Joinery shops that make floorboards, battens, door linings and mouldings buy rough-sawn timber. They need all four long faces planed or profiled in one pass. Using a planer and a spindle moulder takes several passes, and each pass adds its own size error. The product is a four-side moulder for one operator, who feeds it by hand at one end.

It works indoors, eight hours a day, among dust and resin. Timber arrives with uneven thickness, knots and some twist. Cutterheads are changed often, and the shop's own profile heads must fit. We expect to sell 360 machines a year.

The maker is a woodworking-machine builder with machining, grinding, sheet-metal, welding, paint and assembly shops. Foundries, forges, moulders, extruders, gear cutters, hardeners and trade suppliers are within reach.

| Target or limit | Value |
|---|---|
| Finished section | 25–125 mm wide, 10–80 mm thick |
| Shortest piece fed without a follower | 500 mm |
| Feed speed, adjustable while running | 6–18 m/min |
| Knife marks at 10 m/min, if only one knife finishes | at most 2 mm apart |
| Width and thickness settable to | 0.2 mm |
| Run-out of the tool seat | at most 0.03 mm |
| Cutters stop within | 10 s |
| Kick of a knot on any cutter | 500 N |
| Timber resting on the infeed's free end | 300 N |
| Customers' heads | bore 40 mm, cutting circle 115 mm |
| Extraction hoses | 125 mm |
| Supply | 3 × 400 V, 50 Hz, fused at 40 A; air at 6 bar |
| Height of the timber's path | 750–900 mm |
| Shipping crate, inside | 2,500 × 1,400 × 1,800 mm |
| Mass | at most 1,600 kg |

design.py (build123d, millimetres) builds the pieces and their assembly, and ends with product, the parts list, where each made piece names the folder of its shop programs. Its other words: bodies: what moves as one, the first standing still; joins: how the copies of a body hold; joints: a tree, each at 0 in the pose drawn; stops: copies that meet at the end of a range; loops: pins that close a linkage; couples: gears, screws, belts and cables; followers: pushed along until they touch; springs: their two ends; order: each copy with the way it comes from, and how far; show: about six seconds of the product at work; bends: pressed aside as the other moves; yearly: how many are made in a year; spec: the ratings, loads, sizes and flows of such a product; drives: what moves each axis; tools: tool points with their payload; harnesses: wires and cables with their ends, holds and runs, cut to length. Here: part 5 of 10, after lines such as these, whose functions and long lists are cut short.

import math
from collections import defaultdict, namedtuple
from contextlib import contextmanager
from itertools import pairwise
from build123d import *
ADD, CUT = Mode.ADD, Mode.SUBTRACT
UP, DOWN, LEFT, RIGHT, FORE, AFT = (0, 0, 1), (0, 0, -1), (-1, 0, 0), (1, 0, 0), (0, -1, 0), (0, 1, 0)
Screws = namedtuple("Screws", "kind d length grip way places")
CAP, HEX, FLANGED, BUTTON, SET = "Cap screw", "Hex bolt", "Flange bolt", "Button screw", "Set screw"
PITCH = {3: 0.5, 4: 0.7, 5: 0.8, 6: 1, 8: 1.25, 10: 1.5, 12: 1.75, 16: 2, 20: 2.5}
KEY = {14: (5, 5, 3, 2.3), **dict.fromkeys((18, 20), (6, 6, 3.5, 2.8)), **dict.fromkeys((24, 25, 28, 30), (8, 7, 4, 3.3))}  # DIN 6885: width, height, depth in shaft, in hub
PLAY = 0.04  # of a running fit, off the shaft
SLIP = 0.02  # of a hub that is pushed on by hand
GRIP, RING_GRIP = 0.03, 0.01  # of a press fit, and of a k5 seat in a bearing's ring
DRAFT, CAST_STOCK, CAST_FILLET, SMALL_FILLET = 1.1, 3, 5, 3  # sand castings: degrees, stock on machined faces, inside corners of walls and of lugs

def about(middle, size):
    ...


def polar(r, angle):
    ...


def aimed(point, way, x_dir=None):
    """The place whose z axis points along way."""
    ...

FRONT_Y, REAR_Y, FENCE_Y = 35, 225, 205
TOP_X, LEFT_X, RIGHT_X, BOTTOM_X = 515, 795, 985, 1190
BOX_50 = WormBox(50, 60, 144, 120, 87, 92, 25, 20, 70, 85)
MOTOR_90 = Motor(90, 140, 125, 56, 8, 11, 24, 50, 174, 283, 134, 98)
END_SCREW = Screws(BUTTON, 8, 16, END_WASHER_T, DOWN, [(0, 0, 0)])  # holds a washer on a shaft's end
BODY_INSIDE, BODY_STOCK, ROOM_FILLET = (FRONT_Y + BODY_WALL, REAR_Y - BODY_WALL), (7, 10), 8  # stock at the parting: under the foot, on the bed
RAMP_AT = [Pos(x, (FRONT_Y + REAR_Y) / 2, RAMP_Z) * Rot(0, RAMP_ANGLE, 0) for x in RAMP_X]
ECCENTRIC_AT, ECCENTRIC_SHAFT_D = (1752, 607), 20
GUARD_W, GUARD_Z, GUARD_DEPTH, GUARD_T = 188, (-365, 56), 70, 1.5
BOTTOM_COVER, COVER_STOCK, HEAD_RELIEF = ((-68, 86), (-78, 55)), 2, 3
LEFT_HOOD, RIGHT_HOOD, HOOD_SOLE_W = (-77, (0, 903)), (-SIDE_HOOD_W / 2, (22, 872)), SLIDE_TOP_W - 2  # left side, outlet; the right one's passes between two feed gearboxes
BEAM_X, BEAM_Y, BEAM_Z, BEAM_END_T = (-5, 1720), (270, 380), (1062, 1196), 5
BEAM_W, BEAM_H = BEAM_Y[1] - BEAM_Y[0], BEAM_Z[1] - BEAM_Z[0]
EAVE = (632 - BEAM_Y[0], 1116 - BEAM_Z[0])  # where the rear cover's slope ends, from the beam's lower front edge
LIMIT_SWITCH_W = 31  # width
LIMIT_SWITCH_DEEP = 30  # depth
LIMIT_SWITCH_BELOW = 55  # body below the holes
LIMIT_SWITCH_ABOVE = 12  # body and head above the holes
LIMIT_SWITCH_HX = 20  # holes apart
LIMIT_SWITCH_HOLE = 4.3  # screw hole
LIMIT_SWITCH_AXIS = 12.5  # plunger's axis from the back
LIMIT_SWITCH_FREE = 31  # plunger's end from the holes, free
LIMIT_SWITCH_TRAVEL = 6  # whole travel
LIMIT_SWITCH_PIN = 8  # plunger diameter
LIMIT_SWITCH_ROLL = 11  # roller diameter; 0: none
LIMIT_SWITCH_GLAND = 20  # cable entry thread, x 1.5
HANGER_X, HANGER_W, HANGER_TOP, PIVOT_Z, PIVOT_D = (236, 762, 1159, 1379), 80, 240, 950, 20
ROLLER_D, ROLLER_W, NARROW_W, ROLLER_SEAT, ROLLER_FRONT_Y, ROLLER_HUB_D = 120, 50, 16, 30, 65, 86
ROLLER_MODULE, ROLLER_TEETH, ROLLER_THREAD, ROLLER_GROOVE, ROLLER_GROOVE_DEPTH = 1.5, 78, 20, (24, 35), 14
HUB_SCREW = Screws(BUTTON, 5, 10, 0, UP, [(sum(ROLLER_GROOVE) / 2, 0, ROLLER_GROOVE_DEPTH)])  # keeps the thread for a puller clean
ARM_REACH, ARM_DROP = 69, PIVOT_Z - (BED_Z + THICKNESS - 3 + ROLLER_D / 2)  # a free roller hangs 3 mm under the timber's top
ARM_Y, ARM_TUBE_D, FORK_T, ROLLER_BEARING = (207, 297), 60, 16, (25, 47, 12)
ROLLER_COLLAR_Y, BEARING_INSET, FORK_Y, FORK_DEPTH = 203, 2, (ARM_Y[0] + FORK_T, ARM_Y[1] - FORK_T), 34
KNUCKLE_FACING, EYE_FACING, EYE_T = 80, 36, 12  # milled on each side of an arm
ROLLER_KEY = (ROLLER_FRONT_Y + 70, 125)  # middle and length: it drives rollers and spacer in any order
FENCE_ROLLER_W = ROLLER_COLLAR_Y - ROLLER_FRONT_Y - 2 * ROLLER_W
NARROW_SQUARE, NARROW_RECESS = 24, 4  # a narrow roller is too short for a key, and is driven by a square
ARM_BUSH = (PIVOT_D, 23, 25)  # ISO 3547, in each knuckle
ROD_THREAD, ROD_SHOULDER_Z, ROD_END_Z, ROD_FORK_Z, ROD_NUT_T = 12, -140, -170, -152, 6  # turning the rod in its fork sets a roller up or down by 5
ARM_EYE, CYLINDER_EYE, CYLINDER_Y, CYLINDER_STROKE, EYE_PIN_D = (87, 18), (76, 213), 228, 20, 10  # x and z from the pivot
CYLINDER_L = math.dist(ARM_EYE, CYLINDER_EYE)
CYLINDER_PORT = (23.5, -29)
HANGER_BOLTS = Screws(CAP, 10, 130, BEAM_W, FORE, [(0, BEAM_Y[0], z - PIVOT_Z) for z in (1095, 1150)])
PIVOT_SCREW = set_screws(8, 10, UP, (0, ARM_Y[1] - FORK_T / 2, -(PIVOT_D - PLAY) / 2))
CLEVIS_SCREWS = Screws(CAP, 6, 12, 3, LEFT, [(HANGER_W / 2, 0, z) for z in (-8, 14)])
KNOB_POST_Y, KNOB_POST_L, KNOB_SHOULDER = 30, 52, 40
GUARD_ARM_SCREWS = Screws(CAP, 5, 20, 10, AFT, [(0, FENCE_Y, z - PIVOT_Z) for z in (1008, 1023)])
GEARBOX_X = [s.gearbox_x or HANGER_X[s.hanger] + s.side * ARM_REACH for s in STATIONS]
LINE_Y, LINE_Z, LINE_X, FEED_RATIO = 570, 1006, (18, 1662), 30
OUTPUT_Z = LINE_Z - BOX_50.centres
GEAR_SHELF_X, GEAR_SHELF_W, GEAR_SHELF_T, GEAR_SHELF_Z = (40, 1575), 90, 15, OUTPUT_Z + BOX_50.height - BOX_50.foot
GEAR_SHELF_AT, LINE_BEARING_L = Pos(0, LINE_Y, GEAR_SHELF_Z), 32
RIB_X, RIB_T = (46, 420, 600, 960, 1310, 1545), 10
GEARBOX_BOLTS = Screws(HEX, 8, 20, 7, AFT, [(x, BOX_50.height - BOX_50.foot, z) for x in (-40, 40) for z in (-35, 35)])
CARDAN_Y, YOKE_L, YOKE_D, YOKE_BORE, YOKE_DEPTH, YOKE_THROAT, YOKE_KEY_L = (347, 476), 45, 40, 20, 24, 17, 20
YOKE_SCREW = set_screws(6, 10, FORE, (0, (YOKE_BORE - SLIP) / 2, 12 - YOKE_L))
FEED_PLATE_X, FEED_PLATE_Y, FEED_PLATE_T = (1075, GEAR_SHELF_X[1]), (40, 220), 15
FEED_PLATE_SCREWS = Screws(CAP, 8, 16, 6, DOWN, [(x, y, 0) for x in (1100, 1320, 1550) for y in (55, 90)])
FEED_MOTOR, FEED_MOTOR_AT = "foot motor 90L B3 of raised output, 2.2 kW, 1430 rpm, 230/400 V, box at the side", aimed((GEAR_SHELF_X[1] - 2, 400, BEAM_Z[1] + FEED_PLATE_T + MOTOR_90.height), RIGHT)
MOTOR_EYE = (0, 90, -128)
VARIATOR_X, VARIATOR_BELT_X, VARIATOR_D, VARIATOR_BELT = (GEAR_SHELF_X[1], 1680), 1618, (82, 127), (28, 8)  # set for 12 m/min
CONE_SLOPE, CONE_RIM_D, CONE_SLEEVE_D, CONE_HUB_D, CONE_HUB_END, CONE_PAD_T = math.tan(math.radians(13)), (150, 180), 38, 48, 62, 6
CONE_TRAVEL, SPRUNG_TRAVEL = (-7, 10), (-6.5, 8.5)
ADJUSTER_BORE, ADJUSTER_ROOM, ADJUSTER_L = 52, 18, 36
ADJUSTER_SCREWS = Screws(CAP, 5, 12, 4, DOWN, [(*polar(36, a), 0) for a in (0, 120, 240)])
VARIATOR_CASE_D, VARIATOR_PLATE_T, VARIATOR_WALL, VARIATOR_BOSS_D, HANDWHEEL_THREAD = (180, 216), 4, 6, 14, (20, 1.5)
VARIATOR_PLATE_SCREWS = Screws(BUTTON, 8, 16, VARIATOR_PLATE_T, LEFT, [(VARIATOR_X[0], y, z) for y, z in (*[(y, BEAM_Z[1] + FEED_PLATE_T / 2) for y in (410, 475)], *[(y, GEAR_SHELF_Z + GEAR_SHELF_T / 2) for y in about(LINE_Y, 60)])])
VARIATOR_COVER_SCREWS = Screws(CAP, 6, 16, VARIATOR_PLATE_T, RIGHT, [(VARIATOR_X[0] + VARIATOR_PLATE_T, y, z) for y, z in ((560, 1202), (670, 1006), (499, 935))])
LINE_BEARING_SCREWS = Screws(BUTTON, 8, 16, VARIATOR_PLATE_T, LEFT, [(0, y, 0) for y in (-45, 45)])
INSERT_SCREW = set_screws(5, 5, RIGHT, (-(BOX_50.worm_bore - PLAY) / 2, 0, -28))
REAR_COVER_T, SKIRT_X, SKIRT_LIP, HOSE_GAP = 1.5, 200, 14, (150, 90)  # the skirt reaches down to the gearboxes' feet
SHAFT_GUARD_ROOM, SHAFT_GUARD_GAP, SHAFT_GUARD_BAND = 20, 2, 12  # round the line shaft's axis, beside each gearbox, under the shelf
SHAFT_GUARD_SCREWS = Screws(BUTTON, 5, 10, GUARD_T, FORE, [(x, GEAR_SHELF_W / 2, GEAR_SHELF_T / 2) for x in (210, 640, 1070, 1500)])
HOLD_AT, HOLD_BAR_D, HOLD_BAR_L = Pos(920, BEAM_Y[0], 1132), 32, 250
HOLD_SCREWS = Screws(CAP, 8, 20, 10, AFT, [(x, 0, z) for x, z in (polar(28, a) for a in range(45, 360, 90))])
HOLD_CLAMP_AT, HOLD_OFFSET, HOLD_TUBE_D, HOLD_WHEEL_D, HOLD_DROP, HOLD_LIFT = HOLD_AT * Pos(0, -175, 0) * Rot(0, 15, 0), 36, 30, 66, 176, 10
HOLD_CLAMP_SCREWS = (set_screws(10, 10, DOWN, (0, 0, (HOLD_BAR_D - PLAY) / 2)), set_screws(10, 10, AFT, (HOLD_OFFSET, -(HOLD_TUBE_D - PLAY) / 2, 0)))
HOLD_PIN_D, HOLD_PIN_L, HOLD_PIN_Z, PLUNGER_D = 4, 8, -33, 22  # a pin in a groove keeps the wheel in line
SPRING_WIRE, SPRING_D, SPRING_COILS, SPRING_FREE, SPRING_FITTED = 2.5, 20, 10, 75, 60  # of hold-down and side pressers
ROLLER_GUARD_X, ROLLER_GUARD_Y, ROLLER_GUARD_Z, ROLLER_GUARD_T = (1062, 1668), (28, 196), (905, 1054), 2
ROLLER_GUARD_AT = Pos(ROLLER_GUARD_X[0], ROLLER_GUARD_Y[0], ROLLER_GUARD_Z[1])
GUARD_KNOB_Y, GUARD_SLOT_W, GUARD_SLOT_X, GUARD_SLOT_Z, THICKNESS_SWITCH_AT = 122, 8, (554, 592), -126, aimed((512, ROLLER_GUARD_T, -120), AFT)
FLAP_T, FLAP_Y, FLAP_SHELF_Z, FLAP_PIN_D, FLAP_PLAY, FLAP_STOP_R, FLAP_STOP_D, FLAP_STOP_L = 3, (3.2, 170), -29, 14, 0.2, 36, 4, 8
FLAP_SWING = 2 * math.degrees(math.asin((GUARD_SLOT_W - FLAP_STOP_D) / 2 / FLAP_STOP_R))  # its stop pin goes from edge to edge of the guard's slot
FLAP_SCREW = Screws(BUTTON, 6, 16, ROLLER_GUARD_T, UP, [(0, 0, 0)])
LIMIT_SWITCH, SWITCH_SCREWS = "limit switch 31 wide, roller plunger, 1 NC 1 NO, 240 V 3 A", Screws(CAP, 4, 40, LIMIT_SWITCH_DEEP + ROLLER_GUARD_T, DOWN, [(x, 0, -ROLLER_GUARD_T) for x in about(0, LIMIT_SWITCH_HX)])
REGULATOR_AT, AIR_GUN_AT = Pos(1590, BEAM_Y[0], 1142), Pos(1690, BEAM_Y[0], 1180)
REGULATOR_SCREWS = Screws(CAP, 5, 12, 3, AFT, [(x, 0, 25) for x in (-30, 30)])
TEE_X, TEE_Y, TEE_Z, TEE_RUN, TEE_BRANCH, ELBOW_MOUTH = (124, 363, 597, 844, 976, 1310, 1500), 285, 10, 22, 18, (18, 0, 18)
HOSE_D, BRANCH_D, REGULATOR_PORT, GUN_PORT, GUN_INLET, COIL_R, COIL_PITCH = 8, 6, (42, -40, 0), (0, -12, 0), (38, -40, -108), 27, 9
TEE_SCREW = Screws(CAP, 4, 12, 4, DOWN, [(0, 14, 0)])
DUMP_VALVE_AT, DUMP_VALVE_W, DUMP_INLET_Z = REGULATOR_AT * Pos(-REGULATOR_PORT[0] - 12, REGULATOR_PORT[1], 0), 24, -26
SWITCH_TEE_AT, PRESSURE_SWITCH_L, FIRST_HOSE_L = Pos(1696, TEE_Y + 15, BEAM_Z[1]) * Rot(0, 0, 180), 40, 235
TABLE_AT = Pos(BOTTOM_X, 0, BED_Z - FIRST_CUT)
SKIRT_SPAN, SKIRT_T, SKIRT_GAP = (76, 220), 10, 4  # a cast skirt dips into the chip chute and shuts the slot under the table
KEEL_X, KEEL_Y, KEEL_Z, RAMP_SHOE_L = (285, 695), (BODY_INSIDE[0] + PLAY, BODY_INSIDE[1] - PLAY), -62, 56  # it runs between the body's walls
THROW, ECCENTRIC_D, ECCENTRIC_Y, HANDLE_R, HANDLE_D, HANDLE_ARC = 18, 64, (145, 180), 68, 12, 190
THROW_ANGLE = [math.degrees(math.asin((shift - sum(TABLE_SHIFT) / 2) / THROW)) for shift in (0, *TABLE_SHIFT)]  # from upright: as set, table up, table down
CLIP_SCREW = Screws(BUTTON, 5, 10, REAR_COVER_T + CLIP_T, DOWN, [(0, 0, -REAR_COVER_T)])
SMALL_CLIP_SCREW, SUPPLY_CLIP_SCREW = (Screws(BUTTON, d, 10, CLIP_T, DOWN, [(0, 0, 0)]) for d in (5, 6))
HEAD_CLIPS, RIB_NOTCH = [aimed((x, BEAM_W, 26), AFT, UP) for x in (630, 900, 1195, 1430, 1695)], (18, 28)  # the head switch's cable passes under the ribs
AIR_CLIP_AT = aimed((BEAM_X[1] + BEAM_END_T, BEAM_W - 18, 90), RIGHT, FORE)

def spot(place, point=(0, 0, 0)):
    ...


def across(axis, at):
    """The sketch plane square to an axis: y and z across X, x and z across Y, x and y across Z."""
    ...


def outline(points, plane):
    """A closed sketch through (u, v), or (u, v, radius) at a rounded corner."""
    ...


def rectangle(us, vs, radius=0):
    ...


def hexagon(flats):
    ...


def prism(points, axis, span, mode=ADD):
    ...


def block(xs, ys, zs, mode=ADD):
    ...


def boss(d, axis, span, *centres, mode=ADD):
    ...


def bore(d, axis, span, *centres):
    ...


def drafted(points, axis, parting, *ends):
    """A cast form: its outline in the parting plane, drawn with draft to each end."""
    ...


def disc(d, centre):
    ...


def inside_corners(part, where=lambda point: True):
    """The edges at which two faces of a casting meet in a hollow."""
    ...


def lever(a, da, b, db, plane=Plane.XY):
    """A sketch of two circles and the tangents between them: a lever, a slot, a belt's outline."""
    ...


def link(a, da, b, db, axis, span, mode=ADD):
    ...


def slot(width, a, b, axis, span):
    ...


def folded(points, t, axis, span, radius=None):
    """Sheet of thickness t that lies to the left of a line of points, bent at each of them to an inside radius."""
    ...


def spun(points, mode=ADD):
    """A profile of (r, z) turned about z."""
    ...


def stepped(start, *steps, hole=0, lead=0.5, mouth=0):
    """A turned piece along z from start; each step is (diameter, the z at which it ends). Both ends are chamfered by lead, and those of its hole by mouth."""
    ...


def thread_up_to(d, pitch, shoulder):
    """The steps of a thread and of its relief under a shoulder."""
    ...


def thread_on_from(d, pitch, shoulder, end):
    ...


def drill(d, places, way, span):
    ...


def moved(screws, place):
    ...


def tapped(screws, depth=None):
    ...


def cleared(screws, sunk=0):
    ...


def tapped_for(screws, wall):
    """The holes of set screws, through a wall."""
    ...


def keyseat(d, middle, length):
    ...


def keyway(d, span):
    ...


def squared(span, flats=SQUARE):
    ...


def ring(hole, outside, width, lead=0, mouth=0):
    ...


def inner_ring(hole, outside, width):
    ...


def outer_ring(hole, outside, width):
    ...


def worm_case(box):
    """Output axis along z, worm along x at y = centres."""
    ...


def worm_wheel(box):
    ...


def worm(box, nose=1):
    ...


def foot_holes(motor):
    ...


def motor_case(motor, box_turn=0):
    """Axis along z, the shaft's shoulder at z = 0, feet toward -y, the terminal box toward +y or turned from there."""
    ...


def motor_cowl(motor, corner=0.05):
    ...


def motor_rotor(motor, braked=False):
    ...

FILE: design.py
def make_beam_end_plate():
    with BuildPart() as plate:
        prism([(0, 0), (EAVE[0], 0, 4), (*EAVE, 4), (BEAM_W, BEAM_H), (0, BEAM_H)], "X", (-BEAM_END_T, 0))
    return plate.part


def make_beam_cap():
    with BuildPart() as cap:
        block((0, BEAM_END_T), (0, BEAM_W), (0, BEAM_H))
        tapped(moved(SMALL_CLIP_SCREW, Pos(-BEAM_X[1], 0, 0) * AIR_CLIP_AT))
    return cap.part


def roof_at():
    """The middle of the rear cover's underside, with z square to its slope."""
    return Pos(0, (BEAM_W + EAVE[0]) / 2, (BEAM_H + EAVE[1]) / 2) * Rot(-math.degrees(math.atan2(BEAM_H - EAVE[1], EAVE[0] - BEAM_W)), 0, 0) * Pos(0, 0, -REAR_COVER_T)


def roof_screws(*xs):
    return moved(Screws(BUTTON, 5, 10, REAR_COVER_T, DOWN, [(x, y, 0) for x in xs for y in (40, 105)]), roof_at())


def make_beam_rib():
    shelf_y, shelf_z = about(LINE_Y - BEAM_Y[0], GEAR_SHELF_W), GEAR_SHELF_Z + GEAR_SHELF_T - BEAM_Z[0]
    with BuildPart() as rib:
        prism([(BEAM_W, RIB_NOTCH[1]), (BEAM_W + RIB_NOTCH[0], RIB_NOTCH[1], 8), (BEAM_W + RIB_NOTCH[0], 5), (shelf_y[0] - 30, 5), (shelf_y[0], shelf_z), (shelf_y[1], shelf_z), (shelf_y[1], BEAM_H), (BEAM_W, BEAM_H)], "X", about(0, RIB_T))
        split(bisect_by=Plane(roof_at()), keep=Keep.BOTTOM)
        tapped(roof_screws(0))
        tapped(moved(CLIP_SCREW, roof_clip_at(0)))
    return rib.part


def feed_box_at(x):
    return Pos(x, LINE_Y, OUTPUT_Z) * Rot(90, 0, 0)


def make_gearbox_shelf():
    home = GEAR_SHELF_AT.inverse()
    with BuildPart() as shelf:
        block(GEAR_SHELF_X, about(0, GEAR_SHELF_W), (0, GEAR_SHELF_T))
        for x in GEARBOX_X:
            tapped(moved(GEARBOX_BOLTS, home * feed_box_at(x)), GEAR_SHELF_T)
        tapped(moved(VARIATOR_PLATE_SCREWS, home))
        tapped(SHAFT_GUARD_SCREWS)
    return shelf.part


def make_shaft_guard():
    """Origin as the shelf's. Between the gearboxes its troughs close round the line shaft."""
    back, floor, gap = GEAR_SHELF_W / 2, LINE_Z - GEAR_SHELF_Z - SHAFT_GUARD_ROOM, BOX_50.length + 2 * SHAFT_GUARD_GAP
    xs = (GEARBOX_X[0] + gap / 2, VARIATOR_X[0] - LINE_BEARING_L - SHAFT_GUARD_GAP)
    with BuildPart() as guard:
        folded([(back, GEAR_SHELF_T + 2), (back, floor), (-SHAFT_GUARD_ROOM, floor), (-SHAFT_GUARD_ROOM, -5)], GUARD_T, "X", xs)
        for x in GEARBOX_X[1:]:
            block(about(x, gap), (-back, back), (floor - GUARD_T, 0), CUT)
            prism(rectangle(about(x, gap), (floor - 10, -SHAFT_GUARD_BAND), 2), "Y", (back, back + GUARD_T), CUT)
        cleared(SHAFT_GUARD_SCREWS)
    return guard.part


def make_rear_cover():
    skirt, xs, ys = OUTPUT_Z - BOX_50.foot - BEAM_Z[0], (BEAM_X[0] + 1, VARIATOR_X[0] - 12), (EAVE[0] - SKIRT_LIP, EAVE[0])
    with BuildPart() as cover:
        folded([(ys[0], skirt), (ys[1], skirt), EAVE, (BEAM_W + 1, BEAM_H - (BEAM_H - EAVE[1]) / (EAVE[0] - BEAM_W))], REAR_COVER_T, "X", xs)
        prism(rectangle((xs[0] - 10, SKIRT_X), (skirt - 10, 0), 5), "Y", ys, CUT)
        prism(rectangle(about(RIGHT_X - RIGHT_HOOD[1][0], HOSE_GAP[0]), about(skirt, 2 * HOSE_GAP[1]), 30), "Y", ys, CUT)
        cleared(roof_screws(*RIB_X))
        cleared(moved(CLIP_SCREW, roof_clip_at(RIB_X[-1])))
    return cover.part


# ---- Feed rollers


def clevis_screws(side):
    return moved(CLEVIS_SCREWS, Pos(0, CYLINDER_Y, CYLINDER_EYE[1]) * Rot(0, 0, 90 - 90 * side))


def hanger_form():
    """As cast. The mould parts across the beam, through the pivot."""
    stock, half = CAST_STOCK + 1, HANGER_W / 2 + CAST_STOCK
    front, back, ledge, (near, far) = FENCE_Y - stock, BEAM_Y[0] + stock, BEAM_Z[0] - PIVOT_Z + stock, (FORK_Y[0] + stock, FORK_Y[1] - stock)
    fork = [(near, -25), (near, FORK_DEPTH - stock, 6), (far, FORK_DEPTH - stock, 6), (far, -25)]
    flank = [(21, -21, 20), (21, 10, 3), (29, 12, 3), (half - stock, 96, CAST_FILLET), (half, 99), (half, HANGER_TOP + 1, 8)]
    with BuildPart() as form:
        drafted([(front, -25), *fork, (ARM_Y[1], -25), (ARM_Y[1], ledge), (back, ledge, CAST_FILLET), (back, HANGER_TOP), (front, HANGER_TOP)], "X", 0, -half, half)
        prism([*flank, *[(-x, *rest) for x, *rest in flank[::-1]]], "Y", (front, ARM_Y[1]), Mode.INTERSECT)
    return form.part


def hanger_gap():
    return rectangle(FORK_Y, (-40, FORK_DEPTH), 10)


def make_hanger():
    """Origin on the pivot's axis."""
    xs, top = about(0, HANGER_W), HANGER_TOP + 5
    with BuildPart() as hanger:
        add(hanger_form())
        block(xs, (FENCE_Y, ARM_Y[1] + 5), (-25, top), Mode.INTERSECT)
        block(xs, (BEAM_Y[0], ARM_Y[1]), (BEAM_Z[0] - PIVOT_Z, top), CUT)
        prism(hanger_gap(), "X", xs, CUT)
        bore(PIVOT_D, "Y", (FENCE_Y, ARM_Y[1]))
        for screws in (HANGER_BOLTS, GUARD_ARM_SCREWS, clevis_screws(1), clevis_screws(-1)):
            tapped(screws)
        tapped_for(PIVOT_SCREW, 12)
    return hanger.part


def make_pivot_pin():
    return ring(0, PIVOT_D - PLAY, ARM_Y[1] - FENCE_Y, 1)


def arm_centres(side):
    """Of the roller's shaft and of the cylinder's pin."""
    return (side * ARM_REACH, -ARM_DROP), (side * ARM_EYE[0], ARM_EYE[1])


def arm_knuckle(side):
    """The two arms of a hanger share its pin like the halves of a hinge."""
    return sorted((sum(FORK_Y) / 2 + side * 0.05, FORK_Y[side > 0] - side * 0.05))


def swing_arm_form(side):
    """As cast. The mould parts square to the roller's shaft."""
    (tube, eye), (near, far), parting = arm_centres(side), arm_knuckle(side), sum(ARM_Y) / 2
    with BuildPart() as form:
        drafted(disc(ARM_TUBE_D, tube), "Y", parting, ARM_Y[0] - CAST_STOCK, ARM_Y[1] + CAST_STOCK)
        drafted(lever((0, 0), 40, tube, 48), "Y", parting, near - CAST_STOCK, far + CAST_STOCK)
        fillet(inside_corners(form.part), SMALL_FILLET)
        drafted(lever(tube, 34, eye, 23), "Y", parting, CYLINDER_Y - EYE_T / 2 - CAST_STOCK)
        fillet(inside_corners(form.part), SMALL_FILLET)
    return form.part


def swing_arm(side):
    """Origin on the pivot's axis."""
    (tube, eye), (front, back), r, depth = arm_centres(side), ARM_Y, ROLLER_BEARING[1] / 2, ROLLER_BEARING[2] + BEARING_INSET
    with BuildPart(mode=Mode.PRIVATE) as seat:
        spun([(0, 0), (r + 0.5, 0), (r, 0.5), (r, depth), (0, depth)])
    with BuildPart() as arm:
        add(swing_arm_form(side))
        for d, centre, (near, far) in ((KNUCKLE_FACING, (0, 0), arm_knuckle(side)), (EYE_FACING, eye, about(CYLINDER_Y, EYE_T)), (ARM_TUBE_D, tube, ARM_Y)):
            bore(d, "Y", (front - CAST_STOCK, near), centre)
            bore(d, "Y", (far, back + CAST_STOCK), centre)
        bore(40, "Y", ARM_Y, tube)
        with Locations(*[aimed((tube[0], y, tube[1]), way) for y, way in ((front, AFT), (back, FORE))]):
            add(seat.part, mode=CUT)
        bore(ARM_BUSH[1], "Y", ARM_Y)
        bore(EYE_PIN_D, "Y", ARM_Y, eye)
    return arm.part


def make_trailing_arm():
    return swing_arm(-1)


def make_leading_arm():
    return swing_arm(1)


def make_arm_bush():
    hole, outside, length = ARM_BUSH
    return ring(hole, outside + GRIP, length, 0.4)


def make_pivot_spacer():  # where a hanger has one arm only
    return ring(PIVOT_D, 30, (ARM_Y[1] - ARM_Y[0]) / 2 - FORK_T, 0.5)


def make_bearing_6005_inner():
    return inner_ring(*ROLLER_BEARING)


def make_bearing_6005_outer():
    return outer_ring(*ROLLER_BEARING)


def yoke_keyseat(yoke):
    """Middle and length: it runs out of the shaft's end, so that a square-ended key bears all along."""
    length = YOKE_DEPTH + KEY[YOKE_BORE][0]
    return yoke + length / 2, length


def roller_journal(front):
    """Its z is the machine's y."""
    yoke = CARDAN_Y[0] - YOKE_L
    stepped(front, (ROLLER_SEAT - PLAY, ROLLER_COLLAR_Y), (38, ROLLER_COLLAR_Y + 3), (31, ARM_Y[0] + BEARING_INSET), (ROLLER_BEARING[0] + RING_GRIP, yoke - 1), (YOKE_BORE - SLIP, yoke + YOKE_DEPTH - 1))
    keyseat(YOKE_BORE, *yoke_keyseat(yoke))

def make_roller_shaft():
    with BuildPart() as shaft:
        roller_journal(ROLLER_FRONT_Y + 5)
        keyseat(ROLLER_SEAT, *ROLLER_KEY)
        stepped(ROLLER_FRONT_Y - 22, *thread_up_to(ROLLER_THREAD, PITCH[ROLLER_THREAD], ROLLER_FRONT_Y + 5), (ROLLER_THREAD, ROLLER_COLLAR_Y), lead=1.5)
    return shaft.part


def make_short_roller_shaft():
    front = ROLLER_COLLAR_Y - NARROW_W + NARROW_RECESS + 0.5  # short of the washer, which clamps the roller
    with BuildPart() as shaft:
        roller_journal(front)
        squared((front, ROLLER_COLLAR_Y), NARROW_SQUARE - PLAY)
        tapped(moved(END_SCREW, aimed((0, 0, front), DOWN)))
    return shaft.part


def make_roller_spacer():
    """For timber under 60 wide it goes on last, which brings the two soft rollers to within 2 mm of the fence."""
    with BuildPart() as spacer:
        stepped(0, (45, FENCE_ROLLER_W), hole=ROLLER_SEAT)
        keyway(ROLLER_SEAT, (0, FENCE_ROLLER_W))
    return spacer.part


def make_yoke_spacer():
    return ring(ROLLER_BEARING[0] + SLIP, 32, CARDAN_Y[0] - YOKE_L - ARM_Y[1] + BEARING_INSET, 0.3)


def roller_centre():
    spun(rectangle(ROLLER_GROOVE, (0, ROLLER_GROOVE_DEPTH)), CUT)
    bore(50, "Z", (0, 2))
    bore(ROLLER_SEAT, "Z", (0, ROLLER_W))
    keyway(ROLLER_SEAT, (0, ROLLER_W))


def make_roller_hub():
    with BuildPart() as hub:
        stepped(0, (ROLLER_HUB_D, ROLLER_W), lead=0)
        roller_centre()
        tapped(HUB_SCREW)
    return hub.part


def make_roller_tyre():
    with BuildPart() as tyre:
        spun([(ROLLER_HUB_D / 2, 0), (ROLLER_D / 2, 0, 2), (ROLLER_D / 2, ROLLER_W, 2), (ROLLER_HUB_D / 2, ROLLER_W)])
    return tyre.part


def roller_teeth(width):
    """Hobbed at 20 degrees."""
    tip, root, pitch = ROLLER_D / 2, ROLLER_D / 2 - 2.25 * ROLLER_MODULE, 360 / ROLLER_TEETH
    prism([polar(r, (k + part) * pitch) for k in range(ROLLER_TEETH) for r, part in ((root, -0.385), (tip, -0.13), (tip, 0.13), (root, 0.385))], "Z", (0, width))


def make_toothed_roller():
    with BuildPart() as roller:
        roller_teeth(ROLLER_W)
        roller_centre()
    return roller.part


def make_fence_roller():  # it fills the shaft from the toothed rollers to the fence, for the narrowest timber
    with BuildPart() as roller:
        roller_teeth(FENCE_ROLLER_W)
        bore(ROLLER_SEAT, "Z", (0, FENCE_ROLLER_W))
        keyway(ROLLER_SEAT, (0, FENCE_ROLLER_W))
    return roller.part


def make_narrow_roller():  # it runs between the fence and the left cutter
    with BuildPart() as roller:
        roller_teeth(NARROW_W)
        bore(50, "Z", (0, NARROW_RECESS))
        prism(rectangle(about(0, NARROW_SQUARE), about(0, NARROW_SQUARE), 2), "Z", (0, NARROW_W), CUT)
    return roller.part


def cylinder_clevis(side):
    """Origin at the cylinder's eye."""
    back = side * (HANGER_W / 2 - CYLINDER_EYE[0])
    with BuildPart() as clevis:
        prism([(back, -15), (side * 13, -13, 10), (side * 13, 16, 10), (back + side * 8, 24), (back, 24)], "Y", (-17, KNOB_POST_Y + 11))
        block((back + side * 10, side * 14), about(0, 14.2), (-15, 24), CUT)
        bore(EYE_PIN_D, "Y", (-17, KNOB_POST_Y + 11))
        bore(8, "Z", (0, 24), (0, KNOB_POST_Y))
        cleared(moved(clevis_screws(side), Pos(-side * CYLINDER_EYE[0], -CYLINDER_Y, -CYLINDER_EYE[1])), sunk=7)
    return clevis.part


def make_trailing_clevis():
    return cylinder_clevis(-1)


def make_leading_clevis():
    return cylinder_clevis(1)


def make_clevis_pin():
    return ring(0, EYE_PIN_D - PLAY, KNOB_POST_Y + 30, 0.5)


def make_knob_post():
    """It locks the cylinder's pin, so that the roller can be freed without a tool."""
    with BuildPart() as post:
        stepped(0, *thread_up_to(8, PITCH[8], 18), (20, KNOB_SHOULDER), *thread_on_from(10, PITCH[10], KNOB_SHOULDER, KNOB_POST_L + 16))
    return post.part


def make_cylinder_body():
    r, port = CYLINDER_PORT
    with BuildPart() as body:
        spun([(0, -16), (r, -16, 5), (r, -42), (21.5, -42), (21.5, -106), (r, -106), (r, -117), (10.03, -117), (10.03, -106), (20, -106), (20, CYLINDER_STROKE - 94), (0, CYLINDER_STROKE - 94)])
        link((0, 0), 22, (0, -14), 26, "Y", about(0, 14))
        bore(EYE_PIN_D, "Y", about(0, 14))
        bore(9.73, "X", (12, 24), (0, port))  # G1/8
        bore(4, "X", (0, 12), (0, port))
        bore(5, "Z", (CYLINDER_STROKE - 94, port + 3))
        bore(2, "Z", (-117, -106), (15, 0))  # vent
    return body.part


def make_cylinder_tube():
    with BuildPart() as tube:
        stepped(-106, (46, -42), hole=43, lead=0)
    return tube.part


def make_cylinder_rod():
    """With its piston, and the fork that a lock nut holds on its thread."""
    with BuildPart() as rod:
        stepped(ROD_END_Z, (ROD_THREAD, ROD_SHOULDER_Z), (20, -106), (39.95, -94), lead=1)
        squared((ROD_SHOULDER_Z, ROD_SHOULDER_Z + 3), 17)
        prism(hexagon(19), "Z", (ROD_FORK_Z, ROD_FORK_Z + ROD_NUT_T))
        stepped(-CYLINDER_L - 10, (25, ROD_FORK_Z), hole=ROD_THREAD, lead=1)
        block((-15, 15), about(0, 12.2), (-CYLINDER_L - 10, 16 - CYLINDER_L), CUT)
        bore(EYE_PIN_D + 0.05, "Y", (-15, 15), (0, -CYLINDER_L))
    return rod.part


def make_air_elbow():
    with BuildPart() as elbow:
        boss(9.73, "X", (-7, 0))
        boss(14, "X", (0, 18))
        boss(15, "Z", (-8, ELBOW_MOUTH[2]), ELBOW_MOUTH[:2])
        drill(BRANCH_D, [ELBOW_MOUTH], DOWN, (0, 21))
        bore(5, "X", (-7, 18))
    return elbow.part


def make_air_tee():
    with BuildPart() as tee:
        boss(16, "X", (-TEE_RUN, TEE_RUN), (0, TEE_Z))
        boss(13, "Y", (-TEE_BRANCH, 0), (0, TEE_Z))
        prism(rectangle((-7, 7), (-4, 20), 3), "Z", (0, TEE_SCREW.grip))
        bore(HOSE_D, "X", (-TEE_RUN, TEE_RUN), (0, TEE_Z))
        bore(BRANCH_D, "Y", (-TEE_BRANCH, 0), (0, TEE_Z))
        cleared(TEE_SCREW)
    return tee.part


def make_air_plug():
    with BuildPart() as plug:
        stepped(-15, (HOSE_D, 0), (11, 4))
    return plug.part


# ---- Feed drive


def yoke_ears():
    link((0, 0), 16, (0, -YOKE_THROAT), 16, "X", about(0, YOKE_D - 4))
    block((-10.05, 10.05), (-9, 9), (-YOKE_THROAT, 9), CUT)
    bore(10.05, "X", about(0, YOKE_D))


def make_cardan_yoke():
    with BuildPart() as yoke:
        yoke_ears()
        stepped(-YOKE_L, (YOKE_D, -YOKE_THROAT), lead=1)
        bore(YOKE_BORE, "Z", (-YOKE_L, YOKE_DEPTH - YOKE_L))
        keyway(YOKE_BORE, (-YOKE_L, YOKE_DEPTH - YOKE_L))
        tapped_for(YOKE_SCREW, 11)
    return yoke.part


def make_cardan_cross():
    with BuildPart() as cross:
        Box(20, 20, 14)
        boss(10, "X", about(0, YOKE_D - 4))
        boss(10, "Y", about(0, YOKE_D - 4))
    return cross.part


def make_cardan_sleeve():
    with BuildPart() as sleeve:
        yoke_ears()
        stepped(-92, (32, -30), (YOKE_D - 2, -YOKE_THROAT), lead=1)
        prism(hexagon(18.05), "Z", (-92, -28), CUT)
    return sleeve.part


def make_cardan_spline():
    with BuildPart() as spline:
        yoke_ears()
        stepped(-30, (YOKE_D - 2, -YOKE_THROAT), lead=1)
        prism(hexagon(18), "Z", (-96, -30))
    return spline.part


def make_output_shaft():
    """z = 0 is the middle of its gearbox; it points to the roller."""
    yoke = LINE_Y - CARDAN_Y[1] - YOKE_L
    with BuildPart() as shaft:
        stepped(-BOX_50.hub / 2 - 4, (32, -BOX_50.hub / 2), (BOX_50.bore - SLIP, yoke), (YOKE_BORE - SLIP, yoke + YOKE_DEPTH - 1))
        keyseat(BOX_50.bore, 0, 40)
        keyseat(YOKE_BORE, *yoke_keyseat(yoke))
    return shaft.part


def make_feed_gearbox_case():
    with BuildPart() as case:
        worm_case(BOX_50)
        cleared(GEARBOX_BOLTS)
    return case.part


def make_feed_gearbox_wheel():
    return worm_wheel(BOX_50)


def make_feed_gearbox_worm():
    return worm(BOX_50)


def make_line_shaft():
    """Its z is the machine's x."""
    with BuildPart() as shaft:
        stepped(LINE_X[0], (BOX_50.worm_bore - PLAY, LINE_X[1]), lead=1)
        for x in (*GEARBOX_X, VARIATOR_BELT_X):
            keyseat(BOX_50.worm_bore, x, 40)
    return shaft.part


def feed_motor_studs():
    return moved(Screws(SET, 8, 35, 35 - FEED_PLATE_T, FORE, foot_holes(MOTOR_90)), FEED_MOTOR_AT)


def make_feed_motor_plate():
    (x0, x1), (y0, y1), home = FEED_PLATE_X, FEED_PLATE_Y, Pos(0, -BEAM_Y[0], -BEAM_Z[1])
    with BuildPart() as plate:
        prism([(x0, y0, 4), (x1, y0), (x1, y1), (1360, y1, 10), (1260, BEAM_W, 10), (x0, BEAM_W, 4)], "Z", (0, FEED_PLATE_T))
        cleared(FEED_PLATE_SCREWS, sunk=9)
        tapped(moved(feed_motor_studs(), home), FEED_PLATE_T)
        tapped(moved(VARIATOR_PLATE_SCREWS, home))
    return plate.part


def make_feed_motor_case():
    with BuildPart() as case:
        motor_case(MOTOR_90, -90)
        add(motor_cowl(MOTOR_90, 0.14))
        boss(24, "Y", (70, MOTOR_EYE[1]), MOTOR_EYE[::2])
        drill(8, [MOTOR_EYE], FORE, (0, 16))
    return case.part


def make_feed_motor_shaft():
    return motor_rotor(MOTOR_90)


def make_eye_bolt():
    with BuildPart() as bolt:
        stepped(-13, (8, 0), (20, 7))
        with Locations(Pos(0, 0, 20) * Rot(90, 0, 0)):
            Torus(14, 4)
    return bolt.part


def cone_face(running_d, root, rim, side):
    """From its root to its rim, and over that. The belt's middle is at z = 0."""
    def z(r):
        return VARIATOR_BELT[0] / 2 + (r - running_d / 2 - VARIATOR_BELT[1]) * CONE_SLOPE

    return [(root, side * z(root)), (rim, side * z(rim)), (rim, side * (z(rim) + 3))]


def make_adjustable_pulley():
    """Its fixed cone, and the sleeve on which the other one slides."""
    hole, sleeve = MOTOR_90.shaft / 2, CONE_SLEEVE_D / 2
    with BuildPart() as pulley:
        spun([(hole, 46), (sleeve, 46), *cone_face(VARIATOR_D[0], sleeve, CONE_RIM_D[0] / 2, -1), (25, -26), (25, -33), (hole, -33)])
        keyway(MOTOR_90.shaft, (-33, 46))
    return pulley.part


def make_sliding_cone():
    """The closed end of its hub holds a thrust bearing, on whose pad the handwheel's spindle bears."""
    hole, hub, floor = (CONE_SLEEVE_D + PLAY) / 2, CONE_HUB_D / 2, CONE_HUB_END - 8
    with BuildPart() as cone:
        spun([*cone_face(VARIATOR_D[0], hole, CONE_RIM_D[0] / 2, 1), (hub, 28), (hub, CONE_HUB_END), (0, CONE_HUB_END), (0, floor), (hole, floor)])
        stepped(CONE_HUB_END, (16, CONE_HUB_END + 1), (30, CONE_HUB_END + CONE_PAD_T))
    return cone.part


def make_sprung_pulley():
    """Its fixed cone lies across from the motor's, so that the belt stays in line. The hub holds the spring."""
    hole, sleeve = BOX_50.worm_bore / 2, CONE_SLEEVE_D / 2
    with BuildPart() as pulley:
        spun([(hole, -36), (sleeve + 3, -36), (sleeve + 3, -33), (sleeve, -33), (sleeve, 3), (35, 3), *cone_face(VARIATOR_D[1], 35, CONE_RIM_D[1] / 2, 1), (36, 28), (36, 52), (hole, 52)])
        keyway(BOX_50.worm_bore, (-36, 52))
    return pulley.part


def make_sprung_cone():
    hole, back, front = (CONE_SLEEVE_D + PLAY) / 2, -33 - SPRUNG_TRAVEL[0], 3 - SPRUNG_TRAVEL[1]
    with BuildPart() as cone:
        spun([(hole, front), (34, front), *cone_face(VARIATOR_D[1], 36, CONE_RIM_D[1] / 2, -1), (30, back), (hole, back)])
    return cone.part


def variator_centres():
    return tuple(spot(FEED_MOTOR_AT)[1:]), (LINE_Y, LINE_Z)


def make_variator_belt():
    (width, thickness), centres = VARIATOR_BELT, math.dist(*variator_centres())
    inside, half = -VARIATOR_D[0] / 2, width / 2 - thickness * CONE_SLOPE
    with BuildPart() as band:
        section = outline([(inside, -half), (inside, half), (inside - thickness, width / 2), (inside - thickness, -width / 2)], Plane.XZ)
        sweep(section, lever((0, 0), VARIATOR_D[0], (centres, 0), VARIATOR_D[1]).wire())
    return band.part


def spindle_tip():
    """From the cover's face. The flat tip bears on the thrust pad, and needs no centring."""
    return VARIATOR_BELT_X + CONE_HUB_END + CONE_PAD_T - VARIATOR_X[1]


def make_speed_handwheel():
    r, shoulder = HANDWHEEL_THREAD[0] / 2, ADJUSTER_L - CONE_TRAVEL[0]
    with BuildPart() as wheel:
        spun([(0, spindle_tip()), (r, spindle_tip()), (r, shoulder), (22, shoulder), (22, 48), (50, 54, 6), (50, 86, 10), (0, 86)])
    return wheel.part


def make_handwheel_housing():
    with BuildPart() as housing:
        stepped(0, (84, ADJUSTER_SCREWS.grip), (60, ADJUSTER_ROOM + 5), (44, ADJUSTER_L), hole=HANDWHEEL_THREAD[0])
        bore(ADJUSTER_BORE, "Z", (0, ADJUSTER_ROOM))
        cleared(ADJUSTER_SCREWS)
    return housing.part


def adjuster_at():
    return aimed((VARIATOR_X[1], *variator_centres()[0]), RIGHT)


def variator_outline(inset=0, plane=Plane.XY):
    (a, b), (da, db) = variator_centres(), VARIATOR_CASE_D
    return lever((0, 0), da - 2 * inset, (b[0] - a[0], b[1] - a[1]), db - 2 * inset, plane)


def variator_at():
    return Pos(VARIATOR_X[0], *variator_centres()[0])


def beam_notch():
    _, y, z = spot(variator_at())
    return rectangle((BEAM_Y[1] - 60 - y, BEAM_Y[1] + 4 - y), (BEAM_Z[1] - 90 - z, BEAM_Z[1] + 4 - z), 12)


def make_variator_plate():
    home, xs = variator_at().inverse(), (0, VARIATOR_PLATE_T)
    line = home * Pos(VARIATOR_X[0], LINE_Y, LINE_Z)
    with BuildPart() as plate:
        extrude(variator_outline(plane=Plane.YZ), VARIATOR_PLATE_T, RIGHT)
        prism(beam_notch(), "X", xs, CUT)
        bore(40, "X", xs, (0, 0), spot(line)[1:])
        for screws in (moved(VARIATOR_PLATE_SCREWS, home), moved(VARIATOR_COVER_SCREWS, home), moved(LINE_BEARING_SCREWS, line)):
            cleared(screws)
    return plate.part


def variator_cover_form():
    """As cast. The bosses of its screws run down the wall."""
    depth, joint_x = VARIATOR_X[1] - VARIATOR_X[0], VARIATOR_PLATE_T - COVER_STOCK
    floor = depth - VARIATOR_WALL
    bosses = [point[1:] for point in moved(VARIATOR_COVER_SCREWS, variator_at().inverse()).places]
    with BuildSketch() as mouth:
        add(variator_outline(VARIATOR_WALL))
        with Locations(*bosses):
            Circle(VARIATOR_BOSS_D / 2, mode=CUT)
        fillet([corner for corner in mouth.vertices() if any(math.dist((corner.X, corner.Y), centre) < VARIATOR_BOSS_D for centre in bosses)], ROOM_FILLET)
    with BuildPart(mode=Mode.PRIVATE) as room:
        drafted(mouth.sketch, "X", joint_x, floor)
        fillet(room.faces().sort_by(Axis.X)[-1].edges(), 4)
        extrude(across("X", floor) * disc(88, (0, 0)), -VARIATOR_WALL, taper=10, mode=CUT)
    with BuildPart() as form:
        drafted(variator_outline(), "X", joint_x, depth)
        fillet(form.faces().sort_by(Axis.X)[-1].edges(), 10)
        add(room.part, mode=CUT)
        fillet(inside_corners(form.part), SMALL_FILLET)
    return form.part


def make_variator_cover():
    xs = (0, VARIATOR_X[1] - VARIATOR_X[0])
    with BuildPart() as cover:
        add(variator_cover_form())
        split(bisect_by=across("X", VARIATOR_PLATE_T))
        bore(ADJUSTER_BORE, "X", xs)
        tapped(moved(ADJUSTER_SCREWS, variator_at().inverse() * adjuster_at()), 2 * VARIATOR_WALL)
        prism(beam_notch(), "X", xs, CUT)
        tapped(moved(VARIATOR_COVER_SCREWS, variator_at().inverse()))
    return cover.part


def make_line_bearing_housing():
    with BuildPart() as housing:
        for y in (-45, 45):
            link((0, 0), 58, (y, 0), 22, "X", (-13, 0))
        boss(56, "X", (-24, 0))
        bore(30.1, "X", (-24, 0))
        bore(40.1, "X", (-18.05, -5.95))
        tapped(LINE_BEARING_SCREWS)
    return housing.part


def make_line_bearing_insert():
    with BuildPart() as insert:
        stepped(-LINE_BEARING_L, (30, -18), (40, -6), (30, -1), hole=BOX_50.worm_bore)
        tapped_for(INSERT_SCREW, 6)
    return insert.part


# ---- Hold-down wheel


def make_hold_down_flange():
    with BuildPart() as flange:
        stepped(0, (75, HOLD_SCREWS.grip), hole=HOLD_BAR_D, mouth=0.5)
        cleared(moved(HOLD_SCREWS, aimed((0, 0, 0), FORE).inverse()))
    return flange.part


def make_hold_down_bar():
    return ring(0, HOLD_BAR_D - PLAY, HOLD_BAR_L, 2)


def make_hold_down_clamp():
    with BuildPart() as clamp:
        prism(rectangle((-26, HOLD_OFFSET + 23), (-26, 26), 10), "Y", (-25, 25))
        bore(HOLD_BAR_D, "Y", (-25, 25))
        bore(HOLD_TUBE_D, "Z", (-26, 26), (HOLD_OFFSET, 0))
        for screw in HOLD_CLAMP_SCREWS:
            tapped_for(screw, 11)
    return clamp.part


def make_hold_down_tube():
    with BuildPart() as tube:
        stepped(-40, (HOLD_TUBE_D - PLAY, 140), hole=10.2, lead=1)
        bore(PLUNGER_D - 0.5, "Z", (-40, 30 + SPRING_FITTED))
        bore(PLUNGER_D, "Z", (-40, 35 + HOLD_LIFT))
        bore(HOLD_PIN_D, "Y", (0, HOLD_TUBE_D), (0, HOLD_PIN_Z))
    return tube.part


def hold_down_groove():
    return (0, HOLD_PIN_Z - HOLD_LIFT - 1), (0, HOLD_PIN_Z + 1)


def make_hold_down_plunger():
    with BuildPart() as plunger:
        stepped(-HOLD_DROP - 14, (25, -40 - HOLD_LIFT), (PLUNGER_D - PLAY, 30), (10, 158))
        block((-15, 15), (10, 15), (-HOLD_DROP - 14, 20 - HOLD_DROP), CUT)
        bore(8, "Y", (-15, 15), (0, -HOLD_DROP))
        slot(HOLD_PIN_D + 0.1, *hold_down_groove(), "Y", (7.5, 12))
    return plunger.part


def make_pressure_spring():
    return ring(SPRING_D - 2 * SPRING_WIRE, SPRING_D, SPRING_FITTED)


def make_hold_down_wheel():
    with BuildPart() as wheel:
        stepped(0.1, (24, 3), (HOLD_WHEEL_D, 19.9), hole=10.1, lead=1)
    return wheel.part


def shoulder_screw(d, shoulder, thread_d, thread_length):
    """Its shoulder seats on z = 0."""
    with BuildPart() as screw:
        stepped(-thread_length, (thread_d, 0), (d - SLIP, shoulder), (d + 6, shoulder + 0.7 * d))
        prism(hexagon(d / 2), "Z", (shoulder + 0.3 * d, shoulder + 0.7 * d), CUT)
    return screw.part


def make_axle_screw():
    return shoulder_screw(10, 20, 8, 12)


# ---- Roller guard and air set


def make_guard_arm():
    """Origin as the hanger's."""
    top = ROLLER_GUARD_Z[1] - ROLLER_GUARD_T - PIVOT_Z
    with BuildPart() as arm:
        prism([(FENCE_Y, top), (GUARD_KNOB_Y - 40, top), (GUARD_KNOB_Y - 40, top - 16), (FENCE_Y - 10, top - 16, 5), (FENCE_Y - 10, top - 52), (FENCE_Y, top - 52)], "X", about(0, 20))
        bore(8, "Z", (top - 16, top), (0, GUARD_KNOB_Y))
        cleared(GUARD_ARM_SCREWS)
    return arm.part


def make_roller_guard():
    """Origin at the outfeed end of the line where its top and its front meet."""
    length, depth, drop = (high - low for low, high in (ROLLER_GUARD_X, ROLLER_GUARD_Y, ROLLER_GUARD_Z))
    t, flap, home = ROLLER_GUARD_T, (46, 40), ROLLER_GUARD_AT.inverse()
    with BuildPart() as guard:
        folded([(depth, 0), (0, 0), (0, -60)], t, "X", (flap[0] + 8, length))
        prism([(0, 8 - drop, 5), (length, -drop, 5), (length, -10), (flap[0] + 8, -10), (flap[0] + 8, -6), (flap[0] - 6, -6, 8), (0, -flap[1], 5)], "Y", (0, t))
        folded([(flap[0] + 30, 0), (flap[0], 0), (0, -flap[1])], t, "Y", (6, depth))
        bore(9, "Z", (-t, 0), *[spot(home, (x, GUARD_KNOB_Y, 0))[:2] for x in HANGER_X[2:]])
        slot(GUARD_SLOT_W, *[(x, GUARD_SLOT_Z) for x in GUARD_SLOT_X], "Y", (0, t))
        cleared(moved(SWITCH_SCREWS, THICKNESS_SWITCH_AT))
    return guard.part


def make_trip_flap():
    """Origin on its pin, at the guard's wall. Its shelf lies under the switch, and its blade hangs over the timber."""
    (near, far), shelf, ear, reach, blade = FLAP_Y, FLAP_SHELF_Z, 14, 57, 27
    with BuildPart() as flap:
        folded([(near, ear), (near, shelf), (far, shelf), (far, ear)], FLAP_T, "X", (-ear, ear))
        block((5 - reach, 0), (near + 2 * FLAP_T, far - 2 * FLAP_T), (shelf, shelf + FLAP_T))
        folded([(-reach - blade, shelf - blade), (-reach, shelf), (-ear, shelf)], FLAP_T, "Y", (far / 2, far - 2 * FLAP_T))
        link((0, 0), 20, polar(FLAP_STOP_R, FLAP_SWING / 2), 12, "Y", (near, near + FLAP_T))
        bore(FLAP_PIN_D + FLAP_PLAY, "Y", FLAP_Y)
        bore(FLAP_STOP_D, "Y", FLAP_Y, polar(FLAP_STOP_R, FLAP_SWING / 2))
    return flap.part


def make_flap_pin():
    with BuildPart() as pin:
        stepped(0, (22, FLAP_Y[0] - FLAP_PLAY), (FLAP_PIN_D - PLAY, FLAP_Y[1] + 13))
        tapped(FLAP_SCREW)
    return pin.part


def make_ball_knob():
    with BuildPart() as knob:
        stepped(-16, (8, 0), (15, 5))
        with Locations((0, 0, 14)):
            Sphere(14)
    return knob.part


def make_limit_switch_body():
    with BuildPart() as body:
        with Locations((0, -LIMIT_SWITCH_BELOW, 0)):
            Box(LIMIT_SWITCH_W, LIMIT_SWITCH_BELOW + LIMIT_SWITCH_ABOVE, LIMIT_SWITCH_DEEP, align=(Align.CENTER, Align.MIN, Align.MIN))
        fillet(body.edges().filter_by(Axis.Z), 2)
        with GridLocations(LIMIT_SWITCH_HX, 1, 2, 1):
            Cylinder(LIMIT_SWITCH_HOLE / 2, 3 * LIMIT_SWITCH_DEEP, mode=Mode.SUBTRACT)
        with Locations(Location((0, -LIMIT_SWITCH_BELOW, LIMIT_SWITCH_DEEP / 2), (90, 0, 0))):
            Cylinder(LIMIT_SWITCH_GLAND / 2, 18, mode=Mode.SUBTRACT)
        with Locations(Location((0, LIMIT_SWITCH_ABOVE, LIMIT_SWITCH_AXIS), (90, 0, 0))):
            Cylinder(LIMIT_SWITCH_PIN / 2 + 0.1, 2 * (LIMIT_SWITCH_TRAVEL + 9), mode=Mode.SUBTRACT)
        with Locations((0, -LIMIT_SWITCH_BELOW / 2 - 3, LIMIT_SWITCH_DEEP)):
            Box(LIMIT_SWITCH_W - 3, LIMIT_SWITCH_BELOW - 12, 1, mode=Mode.SUBTRACT)  # lid
    return body.part


def make_limit_switch_plunger():
    end = LIMIT_SWITCH_FREE - LIMIT_SWITCH_ROLL * 0.6
    with BuildPart() as plunger:
        with Locations(Location((0, end, LIMIT_SWITCH_AXIS), (90, 0, 0))):
            Cylinder(LIMIT_SWITCH_PIN / 2, end - LIMIT_SWITCH_ABOVE + 8, align=(Align.CENTER, Align.CENTER, Align.MIN))
        if LIMIT_SWITCH_ROLL:
            with Locations((0, LIMIT_SWITCH_FREE - LIMIT_SWITCH_ROLL / 2, LIMIT_SWITCH_AXIS)):
                Cylinder(LIMIT_SWITCH_ROLL / 2, 4)
    return plunger.part


def make_switch_plate():
    with BuildPart() as plate:
        prism(rectangle(about(0, 34), about(0, 30), 4), "Z", (-ROLLER_GUARD_T - 8, -ROLLER_GUARD_T))
        tapped(SWITCH_SCREWS)
    return plate.part


def make_regulator():
    with BuildPart() as regulator:
        block((-37, 37), (-REGULATOR_SCREWS.grip, 0), (0, 33))
        block((-15, 15), (-22, 0), (0, 16))
        prism(rectangle((-21, 21), (-61, -19), 6), "Z", (-16, 24))
        boss(32, "Z", (-85, -16), (0, -40))
        boss(24, "Z", (24, 48), (0, -40))
        boss(16, "X", (-42, 42), (-40, 0))
        bore(HOSE_D, "X", (-42, 42), (-40, 0))
        bore(9.73, "Y", (-61, -52))  # G1/8
        bore(4, "Y", (-52, -40))
        drill(HOSE_D, [GUN_PORT], UP, (0, 12))
        cleared(REGULATOR_SCREWS)
    return regulator.part


def make_regulator_knob():
    with BuildPart() as knob:
        spun([(0, 24), (12, 24), (12, 0), (20, 0), (18, 36, 4), (0, 36)])
    return knob.part


def make_dump_valve():
    half = DUMP_VALVE_W / 2
    with BuildPart() as valve:
        prism(rectangle((-half, half), (-half, half), 3), "Z", (-half, half))
        boss(16, "Z", (DUMP_INLET_Z, 0))
        boss(HOSE_D, "X", (0, half + 15))
        bore(HOSE_D, "Z", (DUMP_INLET_Z, DUMP_INLET_Z + 16))
        bore(6, "Z", (DUMP_INLET_Z, 3))
        bore(5, "X", (0, half + 15))
        bore(8 + PLAY, "Y", (-half, -5))
        bore(12 + PLAY, "Y", (-8, -5))
    return valve.part


def make_dump_knob():
    face = -DUMP_VALVE_W / 2
    with BuildPart() as knob:
        boss(12, "Y", (PLAY - 8, -5))
        boss(8, "Y", (face - 1, -5))
        boss(26, "Y", (face - 8, face - PLAY))
        prism(rectangle((-3, 3), (-12, 12), 2), "Y", (face - 22, face - 8))
        bore(7, "X", (-3, 3), (face - 15, 0))  # for a padlock
    return knob.part


def make_pressure_switch():
    with BuildPart() as switch:
        stepped(-13, (BRANCH_D, 0), (18, PRESSURE_SWITCH_L - 8), (10, PRESSURE_SWITCH_L))
        bore(3, "Z", (-13, 4))
    return switch.part


def make_gauge_case():
    with BuildPart() as case:
        stepped(-8, (9.73, 0), (14, 10), (44, 36), lead=1)
        bore(36, "Z", (29, 36))
    return case.part


def make_gauge_dial():
    with BuildPart() as dial:
        stepped(-4, (36, 1), lead=0)
        with Locations((0, 0, 1)):
            with PolarLocations(14.5, 11, -45, 297):
                Box(4, 0.8, 0.6, mode=CUT)
        link((0, 0), 4, (-7, 9), 1, "Z", (1, 1.6))
    return dial.part


def make_recoil_hose():
    """It coils down round the filter's bowl, and up again to the blow gun."""
    start, end = Vector(GUN_PORT), Vector(spot(REGULATOR_AT.inverse() * AIR_GUN_AT, GUN_INLET))
    down = [Vector(*polar(COIL_R, a), -24 - COIL_PITCH * (a - 180) / 360) + (0, REGULATOR_PORT[1], 0) for a in range(135, 10 * 360 - 89, 45)]
    up = [Vector(*polar(COIL_R, a), COIL_PITCH * (a + 90) / 360 - 24) + end - (COIL_R, 0, 0) for a in range(-3 * 360 - 90, -89, 45)]
    line, lengths = Edge.make_spline([start, *down, (down[-1] + up[0]) / 2, *up, end], [Vector(DOWN), Vector(UP)], scale=False), 28
    with BuildPart() as hose:
        with BuildSketch(Plane(origin=start, z_dir=DOWN)) as section:
            Circle(HOSE_D / 2)
        sweep(section.sketch, Wire([line.trim(k / lengths, (k + 1) / lengths) for k in range(lengths)]))
        with Locations(start + (0, 0, 5), end + (0, 0, 5)):
            Cylinder(HOSE_D / 2, 10)
    return hose.part


def make_blow_gun():
    with BuildPart() as gun:
        prism([(-14, 26, 8), (52, 20, 12), (58, -6, 4), (46, -12), (52, -108, 5), (24, -108, 5), (16, -24, 6), (-14, -14, 6)], "Y", (-50, -30))
        bore(10, "Y", (-50, -30))
        drill(HOSE_D, [GUN_INLET], UP, (0, 12))
    return gun.part


def make_gun_peg():
    return shoulder_screw(10, 50, 8, 10)


# ---- Infeed table, fences and guides


def ramp_places():
    return [TABLE_AT.inverse() * place for place in RAMP_AT]


def eccentric_centre():
    x, z = polar(THROW, 90 - THROW_ANGLE[0])
    return ECCENTRIC_AT[0] + x, sum(ECCENTRIC_Y) / 2, ECCENTRIC_AT[1] + z


def fork_centre():
    return spot(TABLE_AT.inverse(), eccentric_centre())[::2]


def under_ramp(place, stock=0):
    """What lies beyond the sole of one of the table's shoes."""
    return [tuple(spot(place, (x, 0, z))[::2]) for x, z in rectangle(about(0, RAMP_SHOE_L + 36), (-40, -stock))]


def table_skirt():
    """It runs along both walls of the chute and across its end."""
    (x0, x1), near, far = SKIRT_SPAN, BODY_INSIDE[0] + SKIRT_GAP, BODY_INSIDE[1] - SKIRT_GAP
    return [(x0, near, 3), (x1, near, 16), (x1, far, 16), (x0, far, 3), (x0, far - SKIRT_T, 3), (x1 - SKIRT_T, far - SKIRT_T, 6), (x1 - SKIRT_T, near + SKIRT_T, 6), (x0, near + SKIRT_T, 3)]
